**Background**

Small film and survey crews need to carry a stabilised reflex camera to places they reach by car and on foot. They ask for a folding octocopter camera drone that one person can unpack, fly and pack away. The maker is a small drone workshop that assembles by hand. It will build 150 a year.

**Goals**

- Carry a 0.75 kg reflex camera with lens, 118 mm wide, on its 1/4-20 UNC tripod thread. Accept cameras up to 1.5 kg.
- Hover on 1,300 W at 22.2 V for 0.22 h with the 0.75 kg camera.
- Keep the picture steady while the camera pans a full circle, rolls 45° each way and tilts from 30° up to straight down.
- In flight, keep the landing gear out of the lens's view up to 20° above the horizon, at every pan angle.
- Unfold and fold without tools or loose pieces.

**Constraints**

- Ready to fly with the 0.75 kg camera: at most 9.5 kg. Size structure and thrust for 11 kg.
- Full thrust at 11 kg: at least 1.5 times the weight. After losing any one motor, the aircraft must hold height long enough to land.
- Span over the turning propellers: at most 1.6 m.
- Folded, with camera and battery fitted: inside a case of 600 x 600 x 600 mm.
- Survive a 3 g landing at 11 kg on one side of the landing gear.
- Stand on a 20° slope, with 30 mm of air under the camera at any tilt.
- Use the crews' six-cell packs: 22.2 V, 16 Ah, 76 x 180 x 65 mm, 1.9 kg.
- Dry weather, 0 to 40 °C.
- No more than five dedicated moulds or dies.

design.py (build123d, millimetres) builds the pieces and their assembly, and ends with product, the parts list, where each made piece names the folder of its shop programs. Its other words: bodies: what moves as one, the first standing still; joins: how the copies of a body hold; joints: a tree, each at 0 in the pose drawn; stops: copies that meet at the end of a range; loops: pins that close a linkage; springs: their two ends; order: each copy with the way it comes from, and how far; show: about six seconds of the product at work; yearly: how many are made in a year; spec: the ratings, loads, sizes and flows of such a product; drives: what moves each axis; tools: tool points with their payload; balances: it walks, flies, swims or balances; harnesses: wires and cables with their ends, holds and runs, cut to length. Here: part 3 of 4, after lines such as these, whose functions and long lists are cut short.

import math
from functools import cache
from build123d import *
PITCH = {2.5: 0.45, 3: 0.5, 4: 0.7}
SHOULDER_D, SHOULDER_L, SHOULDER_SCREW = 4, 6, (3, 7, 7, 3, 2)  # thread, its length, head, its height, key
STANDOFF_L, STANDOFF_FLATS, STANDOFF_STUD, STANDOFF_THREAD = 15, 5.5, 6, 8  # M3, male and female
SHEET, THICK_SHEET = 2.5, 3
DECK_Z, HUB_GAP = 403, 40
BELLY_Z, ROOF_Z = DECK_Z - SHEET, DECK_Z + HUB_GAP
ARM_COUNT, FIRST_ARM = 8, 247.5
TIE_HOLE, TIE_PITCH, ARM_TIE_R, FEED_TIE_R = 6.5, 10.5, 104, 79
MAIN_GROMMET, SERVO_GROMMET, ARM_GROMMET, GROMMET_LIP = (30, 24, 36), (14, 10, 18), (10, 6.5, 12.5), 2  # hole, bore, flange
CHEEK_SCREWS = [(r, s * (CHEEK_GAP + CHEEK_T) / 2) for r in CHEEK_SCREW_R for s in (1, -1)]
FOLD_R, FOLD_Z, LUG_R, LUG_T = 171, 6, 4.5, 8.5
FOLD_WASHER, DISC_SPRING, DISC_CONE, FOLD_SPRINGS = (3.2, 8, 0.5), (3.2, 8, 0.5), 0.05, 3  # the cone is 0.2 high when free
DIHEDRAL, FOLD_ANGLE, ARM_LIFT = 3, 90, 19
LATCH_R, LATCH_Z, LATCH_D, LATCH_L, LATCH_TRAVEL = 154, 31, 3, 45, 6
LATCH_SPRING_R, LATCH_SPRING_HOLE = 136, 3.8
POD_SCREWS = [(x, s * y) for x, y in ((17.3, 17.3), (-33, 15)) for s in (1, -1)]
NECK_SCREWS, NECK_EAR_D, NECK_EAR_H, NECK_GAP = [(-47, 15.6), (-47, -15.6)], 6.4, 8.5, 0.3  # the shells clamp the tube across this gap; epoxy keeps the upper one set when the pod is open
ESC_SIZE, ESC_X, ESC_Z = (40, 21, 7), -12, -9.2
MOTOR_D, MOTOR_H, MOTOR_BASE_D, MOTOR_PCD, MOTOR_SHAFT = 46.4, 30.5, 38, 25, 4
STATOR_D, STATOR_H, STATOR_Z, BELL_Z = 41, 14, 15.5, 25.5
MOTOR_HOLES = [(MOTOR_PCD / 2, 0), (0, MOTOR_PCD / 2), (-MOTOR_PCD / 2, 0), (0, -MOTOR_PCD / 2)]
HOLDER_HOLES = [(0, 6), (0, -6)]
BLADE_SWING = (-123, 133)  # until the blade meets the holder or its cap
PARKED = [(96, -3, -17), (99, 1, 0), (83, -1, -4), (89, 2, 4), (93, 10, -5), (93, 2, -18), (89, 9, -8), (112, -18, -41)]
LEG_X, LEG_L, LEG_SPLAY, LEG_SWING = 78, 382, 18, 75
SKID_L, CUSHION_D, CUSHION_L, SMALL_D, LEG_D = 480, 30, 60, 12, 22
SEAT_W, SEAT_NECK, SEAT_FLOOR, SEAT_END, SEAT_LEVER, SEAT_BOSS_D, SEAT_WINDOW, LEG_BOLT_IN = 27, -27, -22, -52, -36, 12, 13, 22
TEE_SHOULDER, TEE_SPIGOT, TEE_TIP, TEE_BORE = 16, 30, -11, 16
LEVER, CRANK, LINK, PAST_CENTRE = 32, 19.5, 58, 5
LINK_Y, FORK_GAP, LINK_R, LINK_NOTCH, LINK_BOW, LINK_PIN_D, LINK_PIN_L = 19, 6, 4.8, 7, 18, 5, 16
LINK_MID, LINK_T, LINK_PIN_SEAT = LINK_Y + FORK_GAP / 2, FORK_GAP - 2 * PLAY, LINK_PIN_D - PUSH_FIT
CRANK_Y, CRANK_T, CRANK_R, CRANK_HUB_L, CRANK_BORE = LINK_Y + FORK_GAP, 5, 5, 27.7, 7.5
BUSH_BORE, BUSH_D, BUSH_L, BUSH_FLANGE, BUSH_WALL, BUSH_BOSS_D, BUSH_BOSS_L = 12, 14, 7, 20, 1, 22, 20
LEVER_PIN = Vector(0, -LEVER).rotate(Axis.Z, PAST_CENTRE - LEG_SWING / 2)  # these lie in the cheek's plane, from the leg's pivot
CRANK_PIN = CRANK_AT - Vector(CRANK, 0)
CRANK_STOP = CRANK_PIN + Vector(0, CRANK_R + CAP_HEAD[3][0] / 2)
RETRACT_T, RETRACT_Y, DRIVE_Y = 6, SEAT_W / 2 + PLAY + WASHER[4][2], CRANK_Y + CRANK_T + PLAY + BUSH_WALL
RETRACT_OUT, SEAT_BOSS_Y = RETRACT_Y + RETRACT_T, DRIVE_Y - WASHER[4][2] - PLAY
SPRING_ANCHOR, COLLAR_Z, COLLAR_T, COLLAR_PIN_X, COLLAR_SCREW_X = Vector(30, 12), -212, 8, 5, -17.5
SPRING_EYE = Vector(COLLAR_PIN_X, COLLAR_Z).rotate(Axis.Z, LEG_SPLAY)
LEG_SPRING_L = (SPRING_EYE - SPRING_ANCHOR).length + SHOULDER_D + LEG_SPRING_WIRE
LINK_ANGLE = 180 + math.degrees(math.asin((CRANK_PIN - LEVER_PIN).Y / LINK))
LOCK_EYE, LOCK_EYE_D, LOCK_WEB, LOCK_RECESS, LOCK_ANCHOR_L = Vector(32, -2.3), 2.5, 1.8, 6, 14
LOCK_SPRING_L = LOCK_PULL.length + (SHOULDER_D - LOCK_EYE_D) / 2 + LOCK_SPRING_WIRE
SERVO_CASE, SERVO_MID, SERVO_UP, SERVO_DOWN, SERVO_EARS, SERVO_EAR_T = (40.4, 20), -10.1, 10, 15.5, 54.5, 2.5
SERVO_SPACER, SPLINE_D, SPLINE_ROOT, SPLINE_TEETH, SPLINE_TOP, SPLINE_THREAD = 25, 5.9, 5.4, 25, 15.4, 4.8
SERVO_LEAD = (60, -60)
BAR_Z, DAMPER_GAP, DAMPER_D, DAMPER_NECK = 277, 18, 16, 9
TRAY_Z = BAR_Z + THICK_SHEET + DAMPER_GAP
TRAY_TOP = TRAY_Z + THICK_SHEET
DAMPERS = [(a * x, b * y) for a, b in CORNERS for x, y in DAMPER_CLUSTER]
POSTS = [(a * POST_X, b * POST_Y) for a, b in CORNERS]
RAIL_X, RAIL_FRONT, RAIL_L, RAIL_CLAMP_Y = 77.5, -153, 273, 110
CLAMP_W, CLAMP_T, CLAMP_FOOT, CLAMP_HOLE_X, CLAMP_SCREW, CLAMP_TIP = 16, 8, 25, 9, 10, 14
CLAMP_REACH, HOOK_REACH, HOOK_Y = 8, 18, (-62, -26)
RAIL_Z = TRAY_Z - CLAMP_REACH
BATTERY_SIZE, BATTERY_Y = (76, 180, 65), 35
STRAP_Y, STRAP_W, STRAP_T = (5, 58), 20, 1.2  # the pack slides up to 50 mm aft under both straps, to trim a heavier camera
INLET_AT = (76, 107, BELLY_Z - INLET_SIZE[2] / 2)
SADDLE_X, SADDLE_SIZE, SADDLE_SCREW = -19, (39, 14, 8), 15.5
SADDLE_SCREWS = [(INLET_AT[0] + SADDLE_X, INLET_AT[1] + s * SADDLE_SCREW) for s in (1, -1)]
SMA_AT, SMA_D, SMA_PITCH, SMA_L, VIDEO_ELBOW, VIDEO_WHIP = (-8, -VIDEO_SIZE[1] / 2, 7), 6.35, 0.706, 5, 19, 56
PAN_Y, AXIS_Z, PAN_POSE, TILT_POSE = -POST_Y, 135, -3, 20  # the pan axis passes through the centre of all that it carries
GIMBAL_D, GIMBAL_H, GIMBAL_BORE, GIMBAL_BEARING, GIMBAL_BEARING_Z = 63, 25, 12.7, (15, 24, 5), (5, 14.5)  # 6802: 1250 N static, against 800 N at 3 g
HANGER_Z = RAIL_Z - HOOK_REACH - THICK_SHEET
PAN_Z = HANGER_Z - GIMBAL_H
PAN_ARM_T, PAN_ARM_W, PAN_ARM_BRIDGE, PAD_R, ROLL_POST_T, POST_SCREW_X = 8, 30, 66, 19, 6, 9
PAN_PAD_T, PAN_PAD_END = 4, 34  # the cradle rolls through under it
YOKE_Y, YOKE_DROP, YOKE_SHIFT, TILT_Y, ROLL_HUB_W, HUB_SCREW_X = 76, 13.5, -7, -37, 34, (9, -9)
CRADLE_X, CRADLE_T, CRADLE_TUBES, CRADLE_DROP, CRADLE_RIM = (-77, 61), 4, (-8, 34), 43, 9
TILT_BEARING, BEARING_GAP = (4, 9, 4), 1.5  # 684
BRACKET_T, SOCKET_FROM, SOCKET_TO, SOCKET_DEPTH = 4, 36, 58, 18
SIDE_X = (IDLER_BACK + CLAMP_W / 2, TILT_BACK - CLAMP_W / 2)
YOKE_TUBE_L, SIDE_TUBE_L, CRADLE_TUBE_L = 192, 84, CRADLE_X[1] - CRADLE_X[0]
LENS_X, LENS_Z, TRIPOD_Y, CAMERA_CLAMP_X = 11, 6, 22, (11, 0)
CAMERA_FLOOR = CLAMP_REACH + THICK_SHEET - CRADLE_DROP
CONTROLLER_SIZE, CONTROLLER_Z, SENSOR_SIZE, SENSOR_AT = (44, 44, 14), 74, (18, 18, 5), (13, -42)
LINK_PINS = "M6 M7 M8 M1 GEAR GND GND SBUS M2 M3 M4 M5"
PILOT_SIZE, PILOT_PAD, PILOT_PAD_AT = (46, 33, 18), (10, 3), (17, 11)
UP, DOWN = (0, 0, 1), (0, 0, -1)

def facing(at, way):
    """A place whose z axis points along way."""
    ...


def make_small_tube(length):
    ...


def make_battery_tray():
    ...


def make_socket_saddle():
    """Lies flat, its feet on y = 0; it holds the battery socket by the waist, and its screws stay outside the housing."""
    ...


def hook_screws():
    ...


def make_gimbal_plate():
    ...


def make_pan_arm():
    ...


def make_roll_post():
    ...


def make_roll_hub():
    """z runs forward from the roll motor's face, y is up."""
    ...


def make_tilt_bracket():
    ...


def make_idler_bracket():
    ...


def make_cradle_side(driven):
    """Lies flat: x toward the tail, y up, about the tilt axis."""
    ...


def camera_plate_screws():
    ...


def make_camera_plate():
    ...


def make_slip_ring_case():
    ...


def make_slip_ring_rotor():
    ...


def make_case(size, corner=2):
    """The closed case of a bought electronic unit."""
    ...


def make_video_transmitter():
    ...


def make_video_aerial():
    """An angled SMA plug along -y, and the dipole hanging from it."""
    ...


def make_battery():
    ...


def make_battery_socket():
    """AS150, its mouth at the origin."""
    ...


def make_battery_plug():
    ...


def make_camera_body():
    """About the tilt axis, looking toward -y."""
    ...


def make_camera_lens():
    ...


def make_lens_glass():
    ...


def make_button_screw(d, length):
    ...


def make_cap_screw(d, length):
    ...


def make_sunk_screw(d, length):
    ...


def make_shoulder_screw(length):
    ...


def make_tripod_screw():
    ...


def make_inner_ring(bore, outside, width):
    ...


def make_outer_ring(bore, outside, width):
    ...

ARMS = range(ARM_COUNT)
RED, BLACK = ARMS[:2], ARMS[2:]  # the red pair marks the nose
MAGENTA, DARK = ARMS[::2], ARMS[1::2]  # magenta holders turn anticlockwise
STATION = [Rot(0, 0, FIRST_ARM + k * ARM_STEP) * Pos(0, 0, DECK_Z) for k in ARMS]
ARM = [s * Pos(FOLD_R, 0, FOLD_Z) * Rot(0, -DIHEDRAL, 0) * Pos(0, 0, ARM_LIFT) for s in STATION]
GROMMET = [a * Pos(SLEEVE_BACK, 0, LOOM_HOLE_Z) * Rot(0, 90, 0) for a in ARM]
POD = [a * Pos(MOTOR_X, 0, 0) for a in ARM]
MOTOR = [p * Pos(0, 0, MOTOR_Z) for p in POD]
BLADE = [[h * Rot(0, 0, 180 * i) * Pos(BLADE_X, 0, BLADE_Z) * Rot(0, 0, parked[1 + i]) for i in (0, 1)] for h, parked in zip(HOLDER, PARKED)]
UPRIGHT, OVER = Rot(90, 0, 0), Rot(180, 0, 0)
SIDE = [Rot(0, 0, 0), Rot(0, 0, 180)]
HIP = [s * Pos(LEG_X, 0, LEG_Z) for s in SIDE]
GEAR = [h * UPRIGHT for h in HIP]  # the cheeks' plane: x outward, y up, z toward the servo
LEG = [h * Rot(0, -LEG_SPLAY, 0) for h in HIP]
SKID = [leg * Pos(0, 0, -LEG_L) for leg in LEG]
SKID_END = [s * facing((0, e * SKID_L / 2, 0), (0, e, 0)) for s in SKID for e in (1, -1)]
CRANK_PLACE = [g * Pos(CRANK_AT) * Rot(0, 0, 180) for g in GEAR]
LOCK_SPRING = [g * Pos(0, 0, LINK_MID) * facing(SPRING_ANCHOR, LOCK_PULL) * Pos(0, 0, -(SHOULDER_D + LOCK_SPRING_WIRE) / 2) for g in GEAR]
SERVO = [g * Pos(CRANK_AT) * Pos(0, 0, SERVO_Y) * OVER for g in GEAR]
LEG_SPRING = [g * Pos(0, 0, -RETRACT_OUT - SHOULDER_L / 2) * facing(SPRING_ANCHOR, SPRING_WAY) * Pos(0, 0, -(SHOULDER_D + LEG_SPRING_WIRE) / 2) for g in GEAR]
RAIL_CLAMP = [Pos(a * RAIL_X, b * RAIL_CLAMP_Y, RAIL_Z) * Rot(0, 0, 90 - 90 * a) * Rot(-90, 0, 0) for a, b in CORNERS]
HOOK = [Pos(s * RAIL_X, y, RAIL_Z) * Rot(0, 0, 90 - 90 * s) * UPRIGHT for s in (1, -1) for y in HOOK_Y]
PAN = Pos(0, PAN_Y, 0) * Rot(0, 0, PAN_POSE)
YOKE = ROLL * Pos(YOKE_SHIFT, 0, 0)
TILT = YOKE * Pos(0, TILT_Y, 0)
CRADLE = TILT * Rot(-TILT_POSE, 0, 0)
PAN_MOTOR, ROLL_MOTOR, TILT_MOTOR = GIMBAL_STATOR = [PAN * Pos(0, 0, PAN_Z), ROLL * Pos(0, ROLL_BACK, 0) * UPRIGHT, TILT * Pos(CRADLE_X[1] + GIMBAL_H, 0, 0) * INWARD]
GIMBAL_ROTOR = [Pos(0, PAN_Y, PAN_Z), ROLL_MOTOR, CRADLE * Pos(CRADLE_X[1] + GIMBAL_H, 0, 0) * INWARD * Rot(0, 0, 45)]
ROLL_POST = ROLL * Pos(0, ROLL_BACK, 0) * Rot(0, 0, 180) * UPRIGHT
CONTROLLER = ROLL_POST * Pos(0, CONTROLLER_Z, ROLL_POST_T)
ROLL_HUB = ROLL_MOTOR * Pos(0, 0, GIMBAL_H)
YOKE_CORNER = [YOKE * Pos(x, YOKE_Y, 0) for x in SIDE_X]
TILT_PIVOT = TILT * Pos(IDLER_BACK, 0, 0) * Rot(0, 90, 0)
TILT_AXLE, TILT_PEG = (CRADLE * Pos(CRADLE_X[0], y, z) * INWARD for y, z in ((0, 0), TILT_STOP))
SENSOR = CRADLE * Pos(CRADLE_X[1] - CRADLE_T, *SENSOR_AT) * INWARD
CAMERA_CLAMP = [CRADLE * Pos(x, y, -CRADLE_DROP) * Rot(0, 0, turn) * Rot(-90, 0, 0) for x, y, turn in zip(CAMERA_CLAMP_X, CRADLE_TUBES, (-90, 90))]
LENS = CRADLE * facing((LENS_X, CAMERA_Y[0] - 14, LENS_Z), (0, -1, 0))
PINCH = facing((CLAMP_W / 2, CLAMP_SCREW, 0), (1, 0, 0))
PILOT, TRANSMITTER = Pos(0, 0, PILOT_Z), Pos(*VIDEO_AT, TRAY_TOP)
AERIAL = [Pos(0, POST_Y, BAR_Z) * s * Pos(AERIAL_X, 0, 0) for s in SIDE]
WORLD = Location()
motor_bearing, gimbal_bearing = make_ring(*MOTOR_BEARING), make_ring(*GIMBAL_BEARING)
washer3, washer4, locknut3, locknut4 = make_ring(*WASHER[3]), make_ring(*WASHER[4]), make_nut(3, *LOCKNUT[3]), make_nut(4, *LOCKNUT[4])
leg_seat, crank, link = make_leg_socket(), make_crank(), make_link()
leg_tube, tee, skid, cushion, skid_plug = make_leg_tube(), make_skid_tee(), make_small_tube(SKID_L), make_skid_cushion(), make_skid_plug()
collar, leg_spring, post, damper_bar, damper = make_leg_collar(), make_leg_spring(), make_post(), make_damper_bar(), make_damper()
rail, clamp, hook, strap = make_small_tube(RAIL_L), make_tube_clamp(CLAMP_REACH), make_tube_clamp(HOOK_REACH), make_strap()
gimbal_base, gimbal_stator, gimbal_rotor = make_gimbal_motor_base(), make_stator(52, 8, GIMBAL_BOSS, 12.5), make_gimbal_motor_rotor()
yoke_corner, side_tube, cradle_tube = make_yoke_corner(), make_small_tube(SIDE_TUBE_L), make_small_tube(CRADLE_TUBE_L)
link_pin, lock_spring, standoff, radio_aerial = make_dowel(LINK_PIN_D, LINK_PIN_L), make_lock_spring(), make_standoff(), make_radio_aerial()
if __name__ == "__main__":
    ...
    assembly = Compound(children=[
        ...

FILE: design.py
        *[g * Pos(CRANK_STOP) * Pos(0, 0, DRIVE_Y) * OVER * make_cap_screw(3, 6) for g in GEAR],  # Stop screw
        *[g * Pos(CRANK_PIN) * Pos(0, 0, CRANK_Y + CRANK_T) * OVER * link_pin for g in GEAR],  # Crank pin
        *[s * lock_spring for s in LOCK_SPRING],  # Lock spring
        *[g * Pos(SPRING_ANCHOR) * Pos(0, 0, DRIVE_Y) * OVER * make_shoulder_screw(LOCK_ANCHOR_L) for g in GEAR],  # Lock anchor
        *[g * Pos(CRANK_PIN) * Pos(0, 0, LINK_MID) * Rot(0, 0, LINK_ANGLE) * link for g in GEAR],  # Link
        *[g * Pos(LEVER_PIN) * Pos(0, 0, SEAT_BOSS_Y) * OVER * link_pin for g in GEAR],  # Link pin
        *[leg * leg_seat for leg in LEG],  # Leg socket
        *[s * Pos(0, 0, TEE_SHOULDER) * leg_tube for s in SKID],  # Leg tube
        *[leg * facing((SEAT_W / 2, 0, SEAT_FLOOR - LEG_BOLT_IN), (1, 0, 0)) * make_button_screw(3, 32) for leg in LEG],  # Leg bolt
        *[leg * facing((-SEAT_W / 2, 0, SEAT_FLOOR - LEG_BOLT_IN), (-1, 0, 0)) * locknut3 for leg in LEG],  # Leg nut
        *[s * tee for s in SKID],  # Skid tee
        *[s * facing((0, -LEG_D / 2, TEE_SHOULDER + LEG_BOLT_IN), (0, -1, 0)) * make_button_screw(3, 28) for s in SKID],  # Tee bolt
        *[s * facing((0, LEG_D / 2, TEE_SHOULDER + LEG_BOLT_IN), (0, 1, 0)) * locknut3 for s in SKID],  # Tee nut
        *[s * Pos(0, SKID_L / 2, 0) * UPRIGHT * skid for s in SKID],  # Skid
        *[e * OVER * cushion for e in SKID_END],  # Skid cushion
        *[e * skid_plug for e in SKID_END],  # Skid plug
        *[leg * Pos(0, 0, COLLAR_Z) * OVER * collar for leg in LEG],  # Leg collar
        *[leg * facing((COLLAR_SCREW_X, -5, COLLAR_Z), (0, -1, 0)) * make_cap_screw(3, 10) for leg in LEG],  # Collar screw
        *[g * Pos(eye) * Pos(0, 0, -RETRACT_OUT) * OVER * make_shoulder_screw(SHOULDER_L) for g in GEAR for eye in (SPRING_ANCHOR, SPRING_EYE)],  # Anchor pin
        *[s * leg_spring for s in LEG_SPRING],  # Leg spring
        *[Pos(x, y, BAR_Z + THICK_SHEET) * post for x, y in POSTS],  # Post
        *[Pos(x, y, DECK_Z) * make_button_screw(4, 10) for x, y in POSTS],  # Post top screw
        *[Pos(x, y, BAR_Z) * OVER * make_button_screw(4, 10) for x, y in POSTS],  # Post bottom screw
        *[s * Pos(0, 0, BAR_Z) * damper_bar for s in SIDE],  # Damper bar
        *[Pos(x, y, TRAY_Z - DAMPER_GAP / 2) * damper for x, y in DAMPERS],  # Damper
        Pos(0, 0, TRAY_Z) * make_battery_tray(),  # Battery tray-1
        *[c * clamp for c in RAIL_CLAMP + CAMERA_CLAMP],  # Tube clamp
        *[c * facing((e * CLAMP_HOLE_X, -CLAMP_REACH - THICK_SHEET, 0), (0, -1, 0)) * make_button_screw(3, 8) for c in RAIL_CLAMP for e in (1, -1)],  # Tray screw
        *[h * hook for h in HOOK],  # Gimbal hanger
        *[c * PINCH * make_cap_screw(3, 16) for c in RAIL_CLAMP + CAMERA_CLAMP + HOOK],  # Pinch screw
        *[facing((e * RAIL_X, RAIL_FRONT, RAIL_Z), (0, 1, 0)) * rail for e in (1, -1)],  # Rail
        Pos(0, BATTERY_Y, TRAY_TOP) * make_battery(),  # Battery-1
        *[Pos(0, y, TRAY_Z) * strap for y in STRAP_Y],  # Strap
        Pos(INLET_AT) * make_battery_socket(),  # AS150 socket-1
        Pos(INLET_AT) * make_battery_plug(),  # AS150 plug-1
        Pos(INLET_AT[0] + SADDLE_X, INLET_AT[1], BELLY_Z) * OVER * Plane.YZ.location * make_socket_saddle(),  # Socket saddle-1
        *[Pos(x, y, DECK_Z) * make_button_screw(3, 8) for x, y in SADDLE_SCREWS],  # Saddle screw
        TRANSMITTER * make_video_transmitter(),  # Video transmitter-1
        TRANSMITTER * Pos(SMA_AT) * make_video_aerial(),  # Video aerial-1
        *[p * radio_aerial for p in AERIAL],  # Radio aerial
        Pos(0, 0, HANGER_Z) * make_gimbal_plate(),  # Gimbal plate-1
        *[Pos(x, y, HANGER_Z) * OVER * make_button_screw(3, 8) for x, y in hook_screws()],  # Hanger screw
        *[m * gimbal_base for m in GIMBAL_STATOR],  # Gimbal motor base
        *[m * gimbal_stator for m in GIMBAL_STATOR],  # Gimbal motor stator
        *[m * Pos(0, 0, z) * gimbal_bearing for m in GIMBAL_STATOR for z in GIMBAL_BEARING_Z],  # Gimbal motor bearing
        *[m * gimbal_rotor for m in GIMBAL_ROTOR],  # Gimbal motor rotor
        *[Pos(x, PAN_Y + y, HANGER_Z + THICK_SHEET) * make_button_screw(3, 8) for x, y in MOTOR_HOLES],  # Pan rotor screw
        Pos(0, PAN_Y, HANGER_Z + THICK_SHEET) * make_slip_ring_case(),  # Slip ring case-1
        PAN * Pos(0, 0, HANGER_Z + THICK_SHEET) * make_slip_ring_rotor(),  # Slip ring rotor-1
        PAN_MOTOR * Pos(0, 0, -PAN_ARM_T) * make_pan_arm(),  # Pan arm-1
        *[PAN_MOTOR * Pos(x, y, -PAN_PAD_T) * OVER * make_sunk_screw(3, 8) for x, y in MOTOR_HOLES],  # Pan arm screw
        ROLL_POST * make_roll_post(),  # Roll post-1
        *[ROLL_POST * Pos(e * POST_SCREW_X, PAN_Z - AXIS_Z - PAN_ARM_T / 2, ROLL_POST_T) * make_cap_screw(4, 16) for e in (1, -1)],  # Roll post screw
        *[ROLL_POST * Pos(x, y, ROLL_POST_T) * make_sunk_screw(3, 10) for x, y in MOTOR_HOLES],  # Roll motor screw
        CONTROLLER * make_case(CONTROLLER_SIZE, 5),  # Gimbal controller-1
        ROLL_HUB * make_roll_hub(),  # Roll hub-1
        *[ROLL_HUB * Pos(x, y, CLAMP_W) * make_button_screw(3, 20) for x, y in MOTOR_HOLES[:3]],  # Roll hub screw
        *[ROLL_HUB * Pos(x, -YOKE_DROP - CLAMP_SCREW, CLAMP_W) * make_cap_screw(3, 16) for x in HUB_SCREW_X],  # Hub pinch screw
        *[c * facing((0, CLAMP_W / 2, -YOKE_DROP - CLAMP_SCREW), (0, 1, 0)) * make_cap_screw(3, 16) for c in YOKE_CORNER],  # Yoke screw
        *[c * facing((CLAMP_W / 2, 0, CLAMP_SCREW), (1, 0, 0)) * make_cap_screw(3, 16) for c in YOKE_CORNER],  # Yoke screw
        YOKE * facing(((sum(SIDE_X) - YOKE_TUBE_L) / 2, YOKE_Y, -YOKE_DROP), (1, 0, 0)) * make_small_tube(YOKE_TUBE_L),  # Yoke tube-1
        *[c * yoke_corner for c in YOKE_CORNER],  # Yoke corner
        *[TILT * facing((x, SOCKET_TO - SOCKET_DEPTH, 0), (0, 1, 0)) * side_tube for x in SIDE_X],  # Side tube
        TILT_MOTOR * Pos(0, 0, -BRACKET_T) * make_tilt_bracket(),  # Tilt bracket-1
        *[TILT_MOTOR * Pos(x, y, -BRACKET_T) * OVER * make_sunk_screw(3, 8) for x, y in MOTOR_HOLES],  # Tilt motor screw
        TILT_PIVOT * make_idler_bracket(),  # Idler bracket-1
        TILT_PIVOT * make_outer_ring(*TILT_BEARING),  # Tilt bearing outer-1
        TILT_PIVOT * make_inner_ring(*TILT_BEARING),  # Tilt bearing inner-1
        *[p * standoff for p in (TILT_AXLE, TILT_PEG)],  # Tilt standoff
        TILT_AXLE * Pos(0, 0, STANDOFF_L) * make_shoulder_screw(SHOULDER_L),  # Tilt pin-1
        TILT_PEG * Pos(0, 0, STANDOFF_L) * make_cap_screw(3, 6),  # Tilt stop screw-1
        CRADLE * Pos(CRADLE_X[0], 0, 0) * Plane.YZ.location * make_cradle_side(False),  # Idler side-1
        CRADLE * Pos(CRADLE_X[1] - CRADLE_T, 0, 0) * Plane.YZ.location * make_cradle_side(True),  # Driven side-1
        *[GIMBAL_ROTOR[2] * Pos(x, y, GIMBAL_H + CRADLE_T) * make_sunk_screw(3, 8) for x, y in MOTOR_HOLES],  # Cradle screw
        SENSOR * make_case(SENSOR_SIZE),  # Camera sensor-1
        *[CRADLE * facing((CRADLE_X[0], y, -CRADLE_DROP), (1, 0, 0)) * cradle_tube for y in CRADLE_TUBES],  # Cradle tube
        CRADLE * Pos(0, 0, CAMERA_FLOOR - THICK_SHEET) * make_camera_plate(),  # Camera plate-1
        *[CRADLE * Pos(x, y, CAMERA_FLOOR) * make_sunk_screw(3, 8) for x, y in camera_plate_screws()],  # Camera plate screw
        CRADLE * Pos(LENS_X, TRIPOD_Y, CAMERA_FLOOR - THICK_SHEET) * OVER * make_tripod_screw(),  # Tripod screw-1
        CRADLE * make_camera_body(),  # Camera body-1
        LENS * make_camera_lens(),  # Camera lens-1
        LENS * make_lens_glass(),  # Camera front element-1
    ])


# ---------------------------------------------------------------- product
def at(place, *point):
    return [round(v, 3) for v in (place * Pos(*(point or (0, 0, 0)))).position]


def way(place, *direction):
    return [round(v, 6) for v in (place * Pos(*direction)).position - place.position]


def of(name, k=0, each=1):
    """The copies of a piece that belong to the k-th arm, leg or motor."""
    return [f"{name}-{k * each + i + 1}" for i in range(each)]


def one(name, k=0):
    return f"{name}-{k + 1}"


def every(name, count):
    return of(name, 0, count)


def dyed(name, k):
    return one(f"Red {name}", k) if k in RED else one(f"Black {name}", k - len(RED))


def handed(name, k):
    return one(f"{'Magenta' if k in MAGENTA else 'Black'} {name}", k // 2)


def blades(k):
    return of("CCW propeller blade" if k in MAGENTA else "CW propeller blade", k // 2, 2)


def stowed(k):
    """Both blades laid back along the arm."""
    return {f"blade {k + 1}{'ab'[i]}": 180 * (1 - i) - PARKED[k][0] - PARKED[k][1 + i] for i in (0, 1)}


def put(copies, place=None, direction=UP, travel=25):
    step = {"put": [copies] if isinstance(copies, str) else copies}
    return step if place is None else {**step, "from": way(place, *direction), "travel": travel}


def hinge(name, on, moves, place, axis, **more):
    return {"name": name, "type": "hinge", "on": on, "moves": moves, "at": at(place), "axis": way(place, *axis), **more}


def made(folder, material, finish):
    return {"folder": folder, "material": material, "finish": finish}


def unit(name, material, finish, grams, **more):
    return {"bought": name, "material": material, "finish": finish, "grams": grams, **more}


def m3_holes(points, start, end):
    return [thread(False, 3, PITCH[3], (x, y, start), (x, y, end)) for x, y in points]


def thread(male, d, pitch, start, end):
    return {"male": male, "d": d, "pitch": pitch, "from": list(start), "to": list(end)}


def dowel(d, length, grams):
    return unit(f"hardened dowel pin {d} m6 x {length}, steel, ISO 8734", "hardened steel, 60 HRC", "ground steel", grams)


def shoulder_screw(length, grams):
    return unit(f"shoulder screw {SHOULDER_D} x {length}, M3, 12.9", "alloy steel 12.9", "blackened steel", grams, threads=[thread(True, 3, PITCH[3], (0, 0, 0), (0, 0, -SHOULDER_SCREW[1]))])


def grommet(size, grams):
    return unit(f"rubber grommet for a {size[0]} mm hole, {size[0]} x {size[1]}, {SHEET} mm panel", "rubber", "black rubber", grams)


CARBON = "phenolic laminate"
NYLON = "PA6-GF30"
ALLOY, HARD_ALLOY, STAINLESS = "aluminium 6061-T6", "aluminium 7075-T6", "stainless steel 303"
WEAVE, JET, SCARLET, PINK = "#30333c plastic", "#17171a anodised", "#e2381f anodised", "#c93fae anodised"
OUTRUNNER = "brushless outrunner motor 4114, 350 KV, 22.2 V 500 W, shaft 4"
GIMBAL_MOTOR = "brushless gimbal motor 5208, hollow shaft in two 6802 bearings, 22.2 V 10 ohm"
SERVO_UNIT = "low-profile servo 40 x 20 x 25.5, digital, steel gears, 270 deg, 1.2 N m at 6 V, with eyelets"
SLIP_RING = "capsule slip ring 12.5 x 26, 6 ways of 2 A"

CAMERA = "reflex camera with 18-55 lens and its own battery"
BLACK_SCREWS = {
    "Cover screw": "ISO10642 M2.5x8", "Top screw": "ISO10642 M2.5x6", "Bottom screw": "ISO10642 M2.5x6", "Sleeve screw": "ISO7380 M3x6",
    "Pod screw": "TAPPING 2.2x9.5", "Horn screw": "ISO7380 M3x4", "Motor screw": "ISO7380 M3x10", "Propeller pivot screw": "ISO7380 M3x16",
    "Holder screw": "ISO7380 M3x16", "Mast screw": "ISO7380 M2.5x8", "Board screw": "ISO7380 M3x14", "Retract screw": "ISO7380 M3x12",
    "Leg pivot bolt": "ISO4762 M4x65", "Servo screw": "ISO7380 M3x32", "Stop screw": "ISO4762 M3x6", "Leg bolt": "ISO7380 M3x32",
    "Tee bolt": "ISO7380 M3x28", "Collar screw": "ISO4762 M3x10", "Post top screw": "ISO7380 M4x10", "Post bottom screw": "ISO7380 M4x10",
    "Tray screw": "ISO7380 M3x8", "Pinch screw": "ISO4762 M3x16", "Saddle screw": "ISO7380 M3x8", "Hanger screw": "ISO7380 M3x8",
    "Pan rotor screw": "ISO7380 M3x8", "Pan arm screw": "ISO10642 M3x8", "Roll post screw": "ISO4762 M4x16", "Roll motor screw": "ISO10642 M3x10",
    "Roll hub screw": "ISO7380 M3x20", "Yoke screw": "ISO4762 M3x16", "Tilt motor screw": "ISO10642 M3x8", "Cradle screw": "ISO10642 M3x8",
    "Camera plate screw": "ISO10642 M3x8", "Hub pinch screw": "ISO4762 M3x16", "Tilt stop screw": "ISO4762 M3x6",
}
BRIGHT_PARTS = {
    "Cover nut": "CLINCH M2.5",  # the broaching kind, made for laminates
    "Gyro pad": "FOOT 10x3",  # gel, sticky on both faces
    "Fold bolt": "ISO4762 M3x50", "Fold nut": "ISO10511 M3", "Propeller nut": "ISO10511 M3",
    "Mast nut": "ISO10511 M2.5", "Board nut": "ISO10511 M3", "Leg pivot nut": "ISO10511 M4", "Leg washer": "NYLON M4",
    "Horn washer": "ISO7089 M3", "Tilt bearing outer": "BEARING 684", "Tilt bearing inner": "BEARING 684",
    "Leg nut": "ISO10511 M3", "Tee nut": "ISO10511 M3",
}
pieces = {
    "Bottom plate": made("bottom_plate", CARBON, WEAVE),
    "Top plate": made("top_plate", CARBON, WEAVE),
    "Top cover": made("top_cover", CARBON, WEAVE),
    "Red right cheek": made("right_cheek", ALLOY, SCARLET),
    "Black right cheek": made("right_cheek", ALLOY, JET),
    "Red left cheek": made("left_cheek", ALLOY, SCARLET),
    "Black left cheek": made("left_cheek", ALLOY, JET),
    "Red sleeve": made("root_sleeve", ALLOY, SCARLET),
    "Black sleeve": made("root_sleeve", ALLOY, JET),
    "Latch knob": made("latch_knob", ALLOY, SCARLET),
    "Latch spring": made("latch_spring", "stainless steel 304", "stainless steel"),
    "Arm tube": made("arm_tube", CARBON, WEAVE),
    "Tube liner": made("tube_liner", ALLOY, JET),
    "Red pod top": made("pod_top", NYLON, "#e2381f plastic"),
    "Black pod top": made("pod_top", NYLON, "#17171a plastic"),
    "Red pod bottom": made("pod_bottom", NYLON, "#e2381f plastic"),
    "Black pod bottom": made("pod_bottom", NYLON, "#17171a plastic"),
    "Motor plate": made("motor_plate", ALLOY, "aluminium"),
    "Pivot bush": made("pivot_bush", STAINLESS, "stainless steel"),
    "Magenta holder": made("blade_holder", ALLOY, PINK),
    "Black holder": made("blade_holder", ALLOY, JET),
    "Magenta holder cap": made("holder_cap", ALLOY, PINK),
    "Black holder cap": made("holder_cap", ALLOY, JET),
    "CCW propeller blade": made("blade_ccw", NYLON, WEAVE),
    "CW propeller blade": made("blade_cw", NYLON, WEAVE),
    "Mast foot": made("mast_foot", ALLOY, "aluminium"),
    "Mast": made("mast", CARBON, WEAVE),
    "Antenna disc": made("antenna_disc", ALLOY, "aluminium"),
    "Centre board": made("centre_board", "FR4", "black plastic"),
    "Retract plate": made("retract_plate", CARBON, WEAVE),
    "Retract cheek": made("retract_cheek", HARD_ALLOY, JET),
    "Drive cheek": made("drive_cheek", HARD_ALLOY, JET),
    "Servo crank": made("crank", HARD_ALLOY, JET),
    "Link": made("link", HARD_ALLOY, JET),
    "Lock spring": made("lock_spring", "stainless steel 304", "stainless steel"),
    "Leg socket": made("leg_socket", HARD_ALLOY, JET),
    "Leg tube": made("leg_tube", CARBON, WEAVE),
    "Skid tee": made("skid_tee", ALLOY, JET),
    "Skid": made("skid", HARD_ALLOY, JET),
    "Skid cushion": made("skid_cushion", "foam", "#e8285a plastic"),
    "Leg collar": made("leg_collar", ALLOY, JET),
    "Leg spring": made("leg_spring", "stainless steel 304", "stainless steel"),
    "Socket saddle": made("socket_saddle", ALLOY, JET),
    "Post": made("post", ALLOY, JET),
    "Damper bar": made("damper_bar", CARBON, WEAVE),
    "Battery tray": made("battery_tray", CARBON, WEAVE),
    "Tube clamp": made("tube_clamp", ALLOY, JET),
    "Gimbal hanger": made("gimbal_hanger", ALLOY, JET),
    "Rail": made("rail", CARBON, WEAVE),
    "Gimbal plate": made("gimbal_plate", CARBON, WEAVE),
    "Pan arm": made("pan_arm", ALLOY, JET),
    "Roll post": made("roll_post", ALLOY, JET),
    "Roll hub": made("roll_hub", ALLOY, JET),
    "Yoke tube": made("yoke_tube", CARBON, WEAVE),
    "Yoke corner": made("yoke_corner", ALLOY, JET),
    "Side tube": made("side_tube", CARBON, WEAVE),
    "Tilt bracket": made("tilt_bracket", ALLOY, JET),
    "Idler bracket": made("idler_bracket", ALLOY, JET),
    "Idler side": made("idler_side", ALLOY, JET),
    "Driven side": made("driven_side", ALLOY, JET),
    "Cradle tube": made("cradle_tube", CARBON, WEAVE),
    "Camera plate": made("camera_plate", CARBON, WEAVE),
    "Motor base": unit(OUTRUNNER, "aluminium 7075", JET, 18, threads=m3_holes(MOTOR_HOLES, 0, 5)),
    "Motor stator": unit(OUTRUNNER, "copper on silicon steel", "copper", 84),
    "Motor bearing": unit(OUTRUNNER, "bearing steel", "steel", 1),
    "Motor magnet ring": unit(OUTRUNNER, "steel and NdFeB", JET, 40),
    "Motor bell": unit(OUTRUNNER, "aluminium and steel", "aluminium", 14, threads=m3_holes(HOLDER_HOLES, MOTOR_H, BELL_Z)),
    "Gimbal motor base": unit(GIMBAL_MOTOR, "aluminium", JET, 36, threads=m3_holes(MOTOR_HOLES, 0, 4.6)),
    "Gimbal motor stator": unit(GIMBAL_MOTOR, "copper on silicon steel", "copper", 68),
    "Gimbal motor bearing": unit(GIMBAL_MOTOR, "bearing steel", "steel", 7),
    "Gimbal motor rotor": unit(GIMBAL_MOTOR, "aluminium and steel", JET, 58, threads=m3_holes(MOTOR_HOLES, GIMBAL_H, GIMBAL_H - 5)),
    "Servo case": unit(SERVO_UNIT, "pa6, glass-filled", "black plastic", 45),
    "Servo output": unit(SERVO_UNIT, "steel", "steel", 1.2, threads=m3_holes([(0, 0)], SPLINE_TOP, SPLINE_TOP - SPLINE_THREAD)),
    "Slip ring case": unit(SLIP_RING, "ABS", "black plastic", 7),
    "Slip ring rotor": unit(SLIP_RING, "ABS", "black plastic", 0.3),
    "Camera body": unit(CAMERA, "PC", "#17171a plastic", 505, threads=[{"male": False, "d": 6.35, "pitch": 1.27, "from": [LENS_X, TRIPOD_Y, CAMERA_FLOOR], "to": [LENS_X, TRIPOD_Y, CAMERA_FLOOR + 7]}]),
    "Camera lens": unit(CAMERA, "PC", "#17171a plastic", 235),
    "Camera front element": unit(CAMERA, "glass", "#1d2748 plastic", 15),
    "Tripod screw": unit("camera screw 1/4-20 UNC x 8", "stainless steel", "steel", 4, threads=[{"male": True, "d": 6.35, "pitch": 1.27, "from": [0, 0, 0], "to": [0, 0, -8]}]),
    "Speed controller": unit("brushless speed controller 40 A, 6S, opto, with finned heat sink and solder pads", "aluminium", JET, 26),
    "Flight controller": unit("multirotor flight controller with gyros, barometer and current-limited ports, 5 V 1.5 W", "ABS", "#d8481c plastic", 27),
    "Power module": unit("flight controller power module, 6S to 5 V 3 A", "ABS", "black plastic", 28),
    "Receiver": unit("2.4 GHz S.BUS diversity receiver with two U.FL sockets, 5 V", "ABS", "black plastic", 12),
    "Radio aerial": unit("2.4 GHz snap-in dipole aerial with coax lead and U.FL plug", "TPE", "black rubber", 4),
    "Video aerial": unit("5.8 GHz dipole aerial with angled SMA plug", "TPE", "black rubber", 7, threads=[thread(False, SMA_D, SMA_PITCH, (0, 0, 0), (0, -SMA_L - 1, 0))]),
    "Status lamp": unit("status LED and buzzer module, 5 V 0.5 W", "PC", "black plastic", 13),
    "GPS antenna": unit("GPS and compass module, 5 V", "ABS", "white plastic", 27),
    "Video transmitter": unit("5.8 GHz video transmitter with SMA socket, 7 to 26 V 3 W", "aluminium", JET, 28, threads=[thread(True, SMA_D, SMA_PITCH, SMA_AT, at(Pos(SMA_AT), 0, -SMA_L, 0))]),
    "Gimbal controller": unit("three-axis brushless gimbal controller in its case, 6S", "ABS", "black plastic", 30),
    "Camera sensor": unit("gimbal inertial sensor, CAN, with video pass-through, 5 V", "ABS", "black plastic", 4),
    "Battery": unit("lithium polymer pack 6S 22.2 V 16 Ah 15C", "lithium polymer", "#1d1d22 plastic", 1900),
    "Strap": unit("hook-and-loop battery strap 20 x 350", "fabric", "black plastic", 6),
    "AS150 socket": unit("AS150 socket, two poles, 150 A", "PA6", "#e0a010 plastic", 16),  # both poles in one housing
    "AS150 plug": unit("AS150 anti-spark plug, two poles, 150 A", "PA6", "#e0a010 plastic", 18),
    "Damper": unit("gimbal damping ball 16 x 18 for 9 mm holes", "silicone", "#e8501e plastic", 3),
    "Skid plug": unit("rubber end plug for 12 x 1 tube", "rubber", "black rubber", 1.3),
    "Servo spacer": unit(f"aluminium round spacer M3 x {SERVO_SPACER}, plain, outside 6", "aluminium", "aluminium", 1.4),
    "Board spacer": unit("round spacer M3 x 5, bore 3.2, outside 6, nylon", "PA6", "white plastic", 0.1),
    "Latch pin": dowel(LATCH_D, LATCH_L, 2.5),
    "Fold washer": unit("vulcanised fibre washer 3.2 x 8 x 0.5", "vulcanised fibre", "black plastic", 0.03),
    "Fold spring": unit("disc spring DIN 2093, 8 x 3.2 x 0.5, 357 N", "spring steel 51CrV4", "blackened steel", 0.17, flexible=True),
    "Wave washer": unit("single-wave spring washer 5.3 x 10 x 0.2, free height 1.1, 30 N/mm", "stainless spring steel 301", "stainless steel", 0.09, flexible=True),
    "Friction washer": unit("nylon shim washer 5.3 x 10 x 0.5", "PA6", "white plastic", 0.03),
    "Tilt standoff": unit(f"steel hexagon standoff M3 x {STANDOFF_L}, male and female", "steel", "blackened steel", 2.9, threads=[thread(True, 3, PITCH[3], (0, 0, 0), (0, 0, -STANDOFF_STUD)), *m3_holes([(0, 0)], STANDOFF_L, STANDOFF_L - STANDOFF_THREAD)]),
    "Neck screw": unit("blunt thread-forming screw for plastics 3 x 8, pan head", "hardened steel", "blackened steel", 0.7, threads=[{"male": True, "d": 3, "pitch": -1.34, "from": [0, 0, 0], "to": [0, 0, -8]}]),
    "Crank bush": unit(f"flanged composite bush {BUSH_BORE} x {BUSH_D} x {BUSH_L}, flange {BUSH_FLANGE}", "mild steel strip with sintered bronze and PTFE lining", "tin-plated steel", 3.4),
    "Main grommet": grommet(MAIN_GROMMET, 3.8),
    "Servo grommet": grommet(SERVO_GROMMET, 1.2),
    "Arm grommet": grommet(ARM_GROMMET, 0.6),
    **{name: dowel(LINK_PIN_D, LINK_PIN_L, 2.4) for name in ("Crank pin", "Link pin")},
    **{name: shoulder_screw(SHOULDER_L, 1.7) for name in ("Anchor pin", "Tilt pin")},
    "Lock anchor": shoulder_screw(LOCK_ANCHOR_L, 2.5),
    **{name: {"bought": size, "finish": "blackened steel"} for name, size in BLACK_SCREWS.items()},
    **{name: {"bought": size} for name, size in BRIGHT_PARTS.items()},
}

bodies, joins, joints, stops, loops, springs, drives = {"frame": []}, [], [], [], [], [], []
arm_steps, propeller_steps, leg_steps = [], [], []
OUT, BACK, LEFT, RIGHT = (1, 0, 0), (-1, 0, 0), (0, 1, 0), (0, -1, 0)

for k in ARMS:
    n, station, arm = k + 1, STATION[k], ARM[k]
    root, tube, top, bottom, pin = dyed("sleeve", k), one("Arm tube", k), dyed("pod top", k), dyed("pod bottom", k), one("Latch pin", k)
    fixed, turning = [one("Motor base", k), one("Motor stator", k), *of("Motor bearing", k, 2)], [one("Motor bell", k), one("Motor magnet ring", k)]
    knobs, washers, pod_screws = of("Latch knob", k, 2), of("Friction washer", k, 4), of("Pod screw", k, len(POD_SCREWS + NECK_SCREWS))
    bushes, waves, pivots, nuts, latch_springs, fold_washers = (of(name, k, 2) for name in ("Pivot bush", "Wave washer", "Propeller pivot screw", "Propeller nut", "Latch spring", "Fold washer"))
    bodies[f"latch {n}"] = [pin, *knobs]
    bodies[f"arm {n}"] = [root, tube, top, bottom, *fixed, *of("Tube liner", k), *of("Arm grommet", k), *of("Sleeve screw", k), *of("Neck screw", k), *of("Speed controller", k), *pod_screws, *of("Motor plate", k), *of("Motor screw", k, 4)]
    bodies[f"rotor {n}"] = [*turning, handed("holder", k), handed("holder cap", k), *washers, *bushes, *waves, *pivots, *nuts, *of("Holder screw", k, 2)]
    joins += [[knob, pin, "press"] for knob in knobs] + [[tube, other, "glue"] for other in (root, top, one("Tube liner", k))] + [[one("Arm grommet", k), root, "snap"]]
    joins += [[bush, handed("holder", k), "press"] for bush in bushes]
    joins.append([one("Speed controller", k), bottom, "glue"])  # a bead of silicone on the ledge
    # With the arm folded the pin runs on to the end of its slot
    joints += [
        {"name": f"latch {n}", "type": "slide", "on": "frame", "moves": f"latch {n}", "at": at(station, LATCH_R, 0, LATCH_Z), "axis": way(station, *BACK), "range": [0, LATCH_TRAVEL]},
        hinge(f"fold {n}", "frame", f"arm {n}", station * Pos(FOLD_R, 0, FOLD_Z), LEFT, range=[0, FOLD_ANGLE], after={f"latch {n}": LATCH_TRAVEL, **stowed(k)}, holds_by=[pin, root]),
        hinge(f"rotor {n}", f"arm {n}", f"rotor {n}", MOTOR[k] * Pos(0, 0, STATOR_Z), UP if k in MAGENTA else DOWN),
    ]
    for i, blade in enumerate(blades(k)):
        name = f"blade {n}{'ab'[i]}"
        bodies[name] = [blade]
        joints.append(hinge(name, f"rotor {n}", name, BLADE[k][i], UP, range=sorted((end if k in MAGENTA else -end) - PARKED[k][1 + i] for end in BLADE_SWING), holds_by=[washers[i], blade]))
    stops += [{"joint": f"fold {n}", "at": 0, "between": [root, dyed("right cheek", k)]}, {"joint": f"fold {n}", "at": FOLD_ANGLE, "between": [root, "Bottom plate-1"]}]
    stops += [{"joint": f"latch {n}", "at": end, "between": [pin, other]} for end, other in ((0, root), (LATCH_TRAVEL, dyed("right cheek", k)))]
    springs += [{"copy": copy, "from": ["frame", at(station, LATCH_SPRING_R, y, LATCH_Z)], "to": [f"latch {n}", at(station, LATCH_R - LATCH_D / 2, y, LATCH_Z)]} for copy, (_, y) in zip(of("Latch spring", k, 2), CHEEK_SCREWS)]
    drives.append({"joint": f"rotor {n}", "by": [fixed[0], turning[0]], "rated": 0.35, "peak": 0.6, "speed": 42000})
    arm_steps += [  # the hinge is built on the arm and its friction set, before the cheeks are screwed down
        {"group": f"pod {n}", "steps": [put(top), put(fixed + turning, arm), put(of("Motor plate", k), arm, DOWN), put(of("Motor screw", k, 4), arm, DOWN)]},
        {"group": f"pod floor {n}", "steps": [put(bottom), put(of("Speed controller", k), arm)]},
        *[{"group": f"{hand} cheek {n}", "steps": [put(dyed(f"{hand} cheek", k)), put(spring, station, OUT, 45)]} for hand, spring in zip(("left", "right"), latch_springs)],
        {"group": f"tube {n}", "steps": [put(tube), put(of("Tube liner", k), arm, BACK)]},
        {"group": f"arm {n}", "steps": [
            put(root), put(of("Arm grommet", k), arm, BACK), put(f"@tube {n}", arm, OUT, 40), put(of("Sleeve screw", k), arm),
            put(f"@pod {n}", arm), put(f"@pod floor {n}", arm, DOWN), put(pod_screws + of("Neck screw", k), arm, DOWN),
            put(fold_washers[1], station, RIGHT), put(f"@right cheek {n}", station, RIGHT), put(of("Fold bolt", k), station, RIGHT, 55),
            *[put(copy, station, LEFT) for copy in (fold_washers[0], f"@left cheek {n}", *of("Fold spring", k, FOLD_SPRINGS), one("Fold nut", k))],
            put(pin, station, LEFT, 48), put(knobs[0], station, LEFT, 12), put(knobs[1], station, RIGHT, 12)]},
        put(f"@arm {n}", station), put(of("Bottom screw", k, 4), station, DOWN),
    ]
    propeller_steps += [
        {"group": f"propeller {n}", "steps": [
            put(handed("holder", k)), *[put(copies, arm) for copies in (bushes, washers[:2], blades(k), washers[2:], waves, handed("holder cap", k), pivots)], put(nuts, arm, DOWN)]},
        put(f"@propeller {n}", arm), put(of("Holder screw", k, 2), arm),
    ]

for k, side in enumerate(("left", "right")):
    gear, leg, hip = GEAR[k], LEG[k], HIP[k]
    anchors, cushions, plugs = of("Anchor pin", k, 2), of("Skid cushion", k, 2), of("Skid plug", k, 2)
    cheek, socket, crank_copy, skid_copy = (one(name, k) for name in ("Drive cheek", "Leg socket", "Servo crank", "Skid"))
    bushes = of("Crank bush", k, 2)
    bodies[f"{side} leg"] = [socket, skid_copy, anchors[1], *cushions, *plugs, *[one(name, k) for name in ("Link pin", "Leg tube", "Leg bolt", "Leg nut", "Skid tee", "Tee bolt", "Tee nut", "Leg collar", "Collar screw")]]
    bodies[f"{side} crank"] = [crank_copy, *[one(name, k) for name in ("Servo output", "Horn washer", "Horn screw", "Crank pin")]]
    bodies[f"{side} link"] = of("Link", k)
    joins += [[*pair, "press"] for pair in ((bushes[0], cheek), (bushes[1], cheek), (one("Crank pin", k), crank_copy), (one("Link pin", k), socket))]
    joins += [[skid_copy, one("Skid tee", k), "glue"], [one("Leg collar", k), one("Leg tube", k), "clamp"]]
    joins += [[copy, skid_copy, "press"] for copy in cushions + plugs]  # pushed on by hand
    joints += [
        hinge(f"{side} retract", "frame", f"{side} crank", CRANK_PLACE[k] * Pos(0, 0, DRIVE_Y + RETRACT_T / 2), UP, range=[0, 180 + PAST_CENTRE], lifted=True),
        hinge(f"{side} link", f"{side} crank", f"{side} link", gear * Pos(CRANK_PIN) * Pos(0, 0, LINK_MID), UP),
        hinge(f"{side} leg", "frame", f"{side} leg", gear, UP, range=[-0.3, LEG_SWING], lifted=True),
    ]
    loops.append({"between": [f"{side} link", f"{side} leg"], "at": at(gear, LEVER_PIN.X, LEVER_PIN.Y, LINK_MID), "axis": way(gear, *UP)})
    stops.append({"joint": f"{side} retract", "at": 0, "between": [crank_copy, one("Stop screw", k)]})
    springs.append({"copy": one("Leg spring", k), "from": ["frame", at(LEG_SPRING[k])], "to": [f"{side} leg", at(LEG_SPRING[k], 0, 0, LEG_SPRING_L)]})
    springs.append({"copy": one("Lock spring", k), "from": ["frame", at(LOCK_SPRING[k])], "to": [f"{side} link", at(LOCK_SPRING[k], 0, 0, LOCK_SPRING_L)]})
    drives.append({"joint": f"{side} retract", "by": [one("Servo case", k), one("Servo output", k)], "rated": 0.4, "peak": 1.2, "speed": 50})
    leg_steps += [
        {"group": f"{side} leg", "steps": [
            put(socket), put(of("Link", k), hip, OUT), put(of("Link pin", k), leg, RIGHT), put(crank_copy, hip, OUT), put(of("Crank pin", k), leg, RIGHT),
            put(of("Leg tube", k), leg, DOWN, 40), put(of("Leg bolt", k), leg, OUT, 40), put(of("Leg nut", k), leg, BACK),
            put(of("Leg collar", k), leg, DOWN, 170), put(of("Collar screw", k), leg, RIGHT), put(anchors[1], leg, LEFT),
            put(of("Skid tee", k), leg, DOWN, 40), put(of("Tee bolt", k), leg, RIGHT, 35), put(of("Tee nut", k), leg, LEFT), put(skid_copy, leg, LEFT, 270),
            put(cushions[0], leg, LEFT, 80), put(cushions[1], leg, RIGHT, 80), put(plugs[0], leg, LEFT), put(plugs[1], leg, RIGHT)]},
        {"group": f"{side} gear", "steps": [
            put(cheek), put(bushes[0], hip, LEFT), put(bushes[1], hip, RIGHT), put(of("Stop screw", k) + of("Lock anchor", k), hip, LEFT),
            put(of("Leg pivot bolt", k), hip, RIGHT, 70), *[put(copies, hip, LEFT, 65) for copies in (of("Leg washer", 2 * k), f"@{side} leg")],
            put(of("Servo spacer", k, 4), hip, RIGHT), put([one("Servo case", k), one("Servo output", k)], hip, RIGHT), put(of("Servo screw", k, 4), hip, RIGHT, 50),
            *[put(of(name, k), hip, LEFT, 45) for name in ("Horn washer", "Horn screw")], put(of("Lock spring", k), hip, OUT),
            *[put(copies, hip, LEFT) for copies in (of("Leg washer", 2 * k + 1), of("Retract cheek", k), of("Leg pivot nut", k), anchors[0])],
            put(of("Leg spring", k), leg, OUT), put(of("Retract plate", k), hip)]},
        put(f"@{side} gear", hip, DOWN), put(of("Retract screw", k, 4), hip),
    ]

STATORS = [[one("Gimbal motor base", k), one("Gimbal motor stator", k), *of("Gimbal motor bearing", k, 2)] for k in range(3)]
ROTORS, CLAMPS, PINCHES, HOOKS = every("Gimbal motor rotor", 3), every("Tube clamp", 6), every("Pinch screw", 10), every("Gimbal hanger", 4)
GROMMETS = ["Main grommet-1", *every("Servo grommet", 2)]
bodies["pan arm"] = [*STATORS[0], *STATORS[1], "Slip ring rotor-1", "Pan arm-1", "Roll post-1", "Gimbal controller-1", *every("Pan arm screw", 4), *every("Roll post screw", 2), *every("Roll motor screw", 4)]
bodies["yoke"] = [ROTORS[1], *STATORS[2], "Roll hub-1", "Yoke tube-1", "Tilt bracket-1", "Idler bracket-1", "Tilt bearing outer-1", *every("Roll hub screw", 3), *every("Hub pinch screw", 2), *every("Yoke screw", 4), *every("Yoke corner", 2), *every("Side tube", 2), *every("Tilt motor screw", 4)]
bodies["cradle"] = [
    ROTORS[2], "Tilt bearing inner-1", "Tilt pin-1", "Tilt stop screw-1", *every("Tilt standoff", 2), "Idler side-1", "Driven side-1", "Camera sensor-1", "Camera plate-1", "Tripod screw-1", "Camera body-1", "Camera lens-1", "Camera front element-1",
    *every("Cradle screw", 4), *every("Cradle tube", 2), *every("Camera plate screw", 4), *CLAMPS[4:], *PINCHES[4:6]]
joints += [
    hinge("pan", "frame", "pan arm", PAN_MOTOR * Pos(0, 0, GIMBAL_H / 2), UP),
    hinge("roll", "pan arm", "yoke", ROLL_MOTOR * Pos(0, 0, GIMBAL_H / 2), UP, range=[-60, 60]),
    hinge("tilt", "yoke", "cradle", TILT_MOTOR * Pos(0, 0, GIMBAL_H / 2), UP, range=[-120 - TILT_POSE, 45 - TILT_POSE]),
]
drives += [{"joint": name, "by": [stator[0], rotor], "rated": 0.25, "peak": 0.4, "speed": 90} for name, stator, rotor in zip(("pan", "roll", "tilt"), STATORS, ROTORS)]
joins += [[strap, "Battery-1", "tie"] for strap in every("Strap", 2)]  # closed by hook and loop
joins += [[nut, "Top plate-1", "press"] for nut in every("Cover nut", ARM_COUNT)]
joins += [[copy, "Bottom plate-1", "snap"] for copy in GROMMETS]
joins += [[pad, other, "glue"] for pad in every("Gyro pad", 4) for other in ("Centre board-1", "Flight controller-1")]
joins += [[one("Damper", k), other, "snap"] for k in range(len(DAMPERS)) for other in ("Battery tray-1", one("Damper bar", k // 6))]
joins += [[clamp, tube, "clamp"] for clamp, tube in zip(CLAMPS + HOOKS, ["Rail-1", "Rail-2", "Rail-2", "Rail-1", "Cradle tube-1", "Cradle tube-2", "Rail-1", "Rail-1", "Rail-2", "Rail-2"])]
joins += [[one("Yoke corner", k), tube, "clamp"] for k in (0, 1) for tube in ("Yoke tube-1", one("Side tube", k))] + [["Roll hub-1", "Yoke tube-1", "clamp"]]
joins += [[tube, side, "glue"] for tube in every("Cradle tube", 2) for side in ("Idler side-1", "Driven side-1")]
joins.append(["Tilt bearing outer-1", "Idler bracket-1", "press"])  # a light fit with retaining compound; the inner ring floats on its pin
joins += [[aerial, "Damper bar-1", "snap"] for aerial in every("Radio aerial", 2)]
joins.append(["AS150 plug-1", "AS150 socket-1", "press"])  # held by its sprung contacts and pulled by hand
joins += [[a, b, "glue"] for a, b in (  # epoxy on the tubes; silicone on the slip ring and foam tape under the electronics, which peel off
    ("Side tube-1", "Idler bracket-1"), ("Side tube-2", "Tilt bracket-1"), ("Mast-1", "Mast foot-1"), ("Mast-1", "Antenna disc-1"), ("GPS antenna-1", "Antenna disc-1"),
    ("Receiver-1", "Bottom plate-1"), ("Power module-1", "Bottom plate-1"), ("Status lamp-1", "Bottom plate-1"), ("Video transmitter-1", "Battery tray-1"),
    ("Slip ring case-1", "Gimbal plate-1"), ("Slip ring rotor-1", "Pan arm-1"), ("Gimbal controller-1", "Roll post-1"), ("Camera sensor-1", "Driven side-1"))]

gimbal_steps = [
    {"group": "camera plate", "steps": [put("Camera plate-1"), put(CLAMPS[4:], CRADLE, DOWN), put(every("Camera plate screw", 4), CRADLE)]},
    {"group": "cradle", "steps": [
        put("Driven side-1"), put([*STATORS[2], ROTORS[2]], TILT, OUT), put(every("Cradle screw", 4), TILT, BACK), put("Camera sensor-1", TILT, BACK),
        put(every("Cradle tube", 2), TILT, BACK), put("@camera plate", TILT, BACK, 130), put(PINCHES[4], CRADLE, RIGHT), put(PINCHES[5], CRADLE, LEFT), put("Idler side-1", TILT, BACK),
        put(every("Tilt standoff", 2), TILT, BACK), put("Tilt stop screw-1", TILT, BACK), put("Tilt bracket-1", TILT, OUT), put(every("Tilt motor screw", 4), TILT, OUT)]},
    {"group": "yoke", "steps": [
        put("Idler bracket-1"), put(["Tilt bearing outer-1", "Tilt bearing inner-1"], TILT, OUT), put("@cradle", TILT, OUT), put("Tilt pin-1", TILT, BACK),
        put(every("Side tube", 2), TILT, LEFT), put(every("Yoke corner", 2), TILT, LEFT), put(of("Yoke screw", 1, 2), TILT, OUT)]},
    {"group": "gimbal", "steps": [
        put("Gimbal plate-1"), put([*STATORS[0], ROTORS[0]], PAN, DOWN), put(every("Pan rotor screw", 4), PAN), put(["Slip ring case-1", "Slip ring rotor-1"], PAN, UP, 40),
        put(HOOKS, PAN), put(every("Hanger screw", 8), PAN, DOWN), put("Pan arm-1", PAN, DOWN), put(every("Pan arm screw", 4), PAN, DOWN),
        put("Roll post-1", PAN, LEFT), put(every("Roll post screw", 2), PAN, LEFT), put([*STATORS[1], ROTORS[1]], PAN, RIGHT), put(every("Roll motor screw", 4), PAN, LEFT),
        put("Roll hub-1", PAN, RIGHT), put(every("Roll hub screw", 3) + every("Hub pinch screw", 2), PAN, RIGHT), put("Gimbal controller-1", PAN, LEFT)]},
    {"group": "payload", "steps": [
        put("Battery tray-1"), put(CLAMPS[:4], WORLD, DOWN), put(every("Tray screw", 8), WORLD), put("Video transmitter-1", WORLD), put(every("Damper", 12), WORLD, DOWN),
        put(every("Damper bar", 2), WORLD, DOWN), put(every("Radio aerial", 2), WORLD, DOWN), put("@gimbal", WORLD, DOWN, 45), put(every("Rail", 2), WORLD, RIGHT, RAIL_L),
        put([PINCHES[i] for i in (0, 3, 6, 7)], WORLD, OUT, 20), put([PINCHES[i] for i in (1, 2, 8, 9)], WORLD, BACK, 20)]},
    put("@payload", WORLD, DOWN, 60), put(every("Post bottom screw", 4), WORLD, DOWN), put("Video aerial-1", WORLD, RIGHT),
    put("@yoke", PAN, RIGHT, 40), put("Yoke tube-1", PAN, OUT, YOKE_TUBE_L), put(every("Yoke screw", 2), PAN, LEFT),
    put(["Camera body-1", "Camera lens-1", "Camera front element-1"], CRADLE, RIGHT, 110), put("Tripod screw-1", CRADLE, DOWN),
]
order = [
    put("Bottom plate-1"), put(GROMMETS, WORLD), *arm_steps,
    put(every("Post", 4), WORLD, DOWN), put(every("Post top screw", 4), WORLD),
    put("AS150 socket-1", WORLD, DOWN), put("Socket saddle-1", WORLD, DOWN), put(every("Saddle screw", 2), WORLD), *leg_steps,
    put(every("Board spacer", 4), WORLD), put("Centre board-1", WORLD, UP, 45), put(every("Board screw", 4), WORLD), put(every("Board nut", 4), WORLD, DOWN),
    put(every("Gyro pad", 4), WORLD), put(["Flight controller-1", "Receiver-1", "Power module-1", "Status lamp-1"], WORLD, UP, 45),
    {"group": "roof", "steps": [put("Top plate-1"), put(every("Cover nut", ARM_COUNT), WORLD, DOWN)]}, put("@roof", WORLD), put(every("Top screw", 4 * ARM_COUNT), WORLD),
    *gimbal_steps,
    {"group": "cover", "steps": [
        put("Top cover-1"), put("Mast foot-1", WORLD), put(every("Mast screw", 4), WORLD), put(every("Mast nut", 4), WORLD, DOWN),
        put("Mast-1", WORLD), put("Antenna disc-1", WORLD), put("GPS antenna-1", WORLD)]},
    put("@cover", WORLD), put(every("Cover screw", ARM_COUNT), WORLD), *propeller_steps,
    put("Battery-1", WORLD, LEFT, 200), {"put": every("Strap", 2), "in_place": "tied"}, put("AS150 plug-1", WORLD, OUT),
]

# Rails: VBAT, 22.2 V from the battery through the AS150 plug, which isolates the aircraft, and 6 AWG leads:
#   59 A in a hover, 90 A at the greatest take-off mass of 11 kg, 103 A in a climb at rated torque, 180 A for seconds.
#   VAUX (2 A fuse) feeds the power module, whose 5 V, 3 A run the flight controller and, limited to 1 A at each of its ports, receiver, antenna and lamp.
#   VCAM (2 A fuse) feeds video transmitter and, through the slip ring, the gimbal controller. +6V, 3 A, from the centre board, feeds the servos.
# Rotors: a sensorless 40 A speed controller in each pod, 7.2 A in a hover, 13 A at rated torque and 23 A at most, on its arm loom; no brakes or encoders.
# Legs: the centre board's sequencer, on the servo leads. Pan, roll and tilt: the gimbal controller, 0.6 A a phase, steered by the camera sensor.
#   The sensor's CAN pair and the video coax have a loom and plug of their own, and the video has its own return through the slip ring.
# Stop: the pilot disarms by radio, through the receiver lead.
# VBAT still lacks its fuses: one in each arm's feed, and a slower one in the main lead that only a dead short opens. The flight controller reads its voltage, warns and lands before the cells run low.


def board_socket(ref, **more):
    return {"board": "Centre board-1", "ref": ref, **more}


def terminal(on, by, place, point, out, row, **more):
    return {"on": on, "by": by, "at": at(place, *point), "out": way(place, *out), "row": way(place, *row), **more}


def hold(place, point, along, **by):
    return {**by, "at": at(place, *point), "along": way(place, *along)}


def wires(start, end, size, table, first=(1, 1), pins=None):
    """One wire for each net, colour and current of the table, pin after pin, or to the pins listed for the far end."""
    return [[net, f"{start}.{first[0] + i}", f"{end}.{pins[i] if pins else first[1] + i}", f"AWG{size} silicone {colour}", amps] for i, (net, colour, amps) in enumerate(table)]


def phases(motor, amps):
    return [(f"{motor} {phase}", "black", amps) for phase in "UVW"]


def lead(name, after, start, end, run, size, table, cover=None, pins=None, **holds):
    via = ["a", *run, "b"]
    return {"name": name, "after": after, "ends": {"a": start, "b": end}, "holds": holds, "runs": [{"via": via, "cover": cover} if cover else via], "wires": wires("a", "b", size, table, pins=pins)}


def pilot_socket(pins, out, aside):
    row = (-out[1], out[0], 0)
    point = [out[i] * PILOT_SIZE[i] / 2 + row[i] * aside for i in (0, 1)]
    return terminal("Flight controller-1", f"JST GH {pins}", PILOT, (*point, 12), out, row)


def controller_socket(pins, out, aside, **more):
    row = (-out[1], out[0], 0)
    point = [out[i] * CONTROLLER_SIZE[i] / 2 + row[i] * aside for i in (0, 1)]
    return terminal("Gimbal controller-1", f"JST GH {pins}", CONTROLLER, (*point, 4), out, row, **more)


def coax(start, end, d):
    return {"kind": "coax", "d": d, "from": start, "to": end, "amps": 0.02}


def motor_socket(k, bearing):
    return terminal(one("Gimbal motor base", k), "JST GH 3", GIMBAL_STATOR[k] * Rot(0, 0, bearing), (GIMBAL_D / 2, 0, 2.8), OUT, LEFT)


def inner_face(copy, place, size, aside=0):
    return terminal(copy, "lead", place, (-size[0] / 2, aside, size[2] - 3), BACK, LEFT, pitch=1.4)


PACK_AMPS, ARM_AMPS, GIMBAL_AMPS = 90, 13, 0.6
PACK = [("VBAT", "red", PACK_AMPS), ("GND", "black", PACK_AMPS)]
FEED = [("VCAM", "red", 0.9), ("GND", "black", 0.9), ("SBUS", "orange", 0.01)]
VIDEO = [("VIDEO", "yellow", 0.02), ("VIDEO GND", "black", 0.02)]
SENSOR_BUS = [("+5V", "red", 0.05), ("CAN H", "green", 0.01), ("CAN L", "blue", 0.01), ("GND", "black", 0.05)]
CHANNELS = [(net, "brown" if net == "GND" else "orange", 0.01) for net in LINK_PINS.split()]
harnesses = []

for k in ARMS:
    n, controller = k + 1, one("Speed controller", k)
    harnesses += [
        lead(
            f"Motor lead {n}", f"@pod {n}",
            terminal(one("Motor base", k), "lead", MOTOR[k], (-MOTOR_BASE_D / 2, 0, 2.5), BACK, LEFT, pitch=2.5),
            terminal(controller, "solder", POD[k], (ESC_X + ESC_SIZE[0] / 2, 0, ESC_Z + 2), OUT, LEFT, pitch=3),
            [88, *[at(POD[k], x, 0, z) for x, z in ((-29, 7), (-20, 1), (6, 1), (17, 1), (23, -3))]], 18, phases("M", ARM_AMPS),
            pins=(1, 2, 3) if k in MAGENTA else (1, 3, 2)),  # two phases are crossed on the motors that turn clockwise
        {"name": f"Arm loom {n}", "after": f"@tube {n}",  # its bare ends are fed through the grommet and the open tube
         "ends": {"power": board_socket(f"J{11 + k}", after="Board nut-1"), "signal": board_socket(f"J{21 + k}", after="Board nut-1"),
                  "pod": terminal(controller, "solder", POD[k], (ESC_X - ESC_SIZE[0] / 2, 0, ESC_Z + ESC_SIZE[2] - 2), BACK, LEFT, pitch=3)},
         "holds": {"fork": hold(STATION[k], (ARM_TIE_R, 0, 3.2), OUT, tie="Bottom plate-1", after="Board nut-1"), "root": hold(GROMMET[k], (0, 0, SHEET / 2), UP, by=one("Arm grommet", k))},
         "runs": [["power", 24, "fork"], ["signal", 50, "fork"], {"via": ["fork", 100, at(STATION[k], 128, 3, 28), "root", 340, "pod"], "cover": "braid"}],
         "wires": wires("power", "pod", 16, [("GND", "black", ARM_AMPS), ("VBAT", "red", ARM_AMPS)]) + wires("signal", "pod", 26, [(f"M{n}", "orange", 0.01), ("GND", "brown", 0.01)], (1, 3))},
    ]

for k, side in enumerate(("Left", "Right")):
    servo = terminal(one("Servo case", k), "lead", SERVO[k], (SERVO_MID + SERVO_CASE[0] / 2, 0, 4 - SERVO_DOWN), OUT, LEFT, pitch=1.4)
    table = [(f"LEG{k + 1}", "orange", 0.01), ("+6V", "red", 0.8), ("GND", "brown", 0.8)]
    belly = hold(SIDE[k], (99, -62, BELLY_Z - 1.8), OUT, by="tape", on="Bottom plate-1")
    run = [68, at(SIDE[k], *SERVO_LEAD, BELLY_Z + 1), "belly", 85, at(SERVO[k], 14, -12, 4 - SERVO_DOWN)]
    harnesses.append(lead(f"{side} servo lead", "Board nut-1", board_socket(f"J{5 + k}"), servo, run, 24, table, "braid", belly=belly))
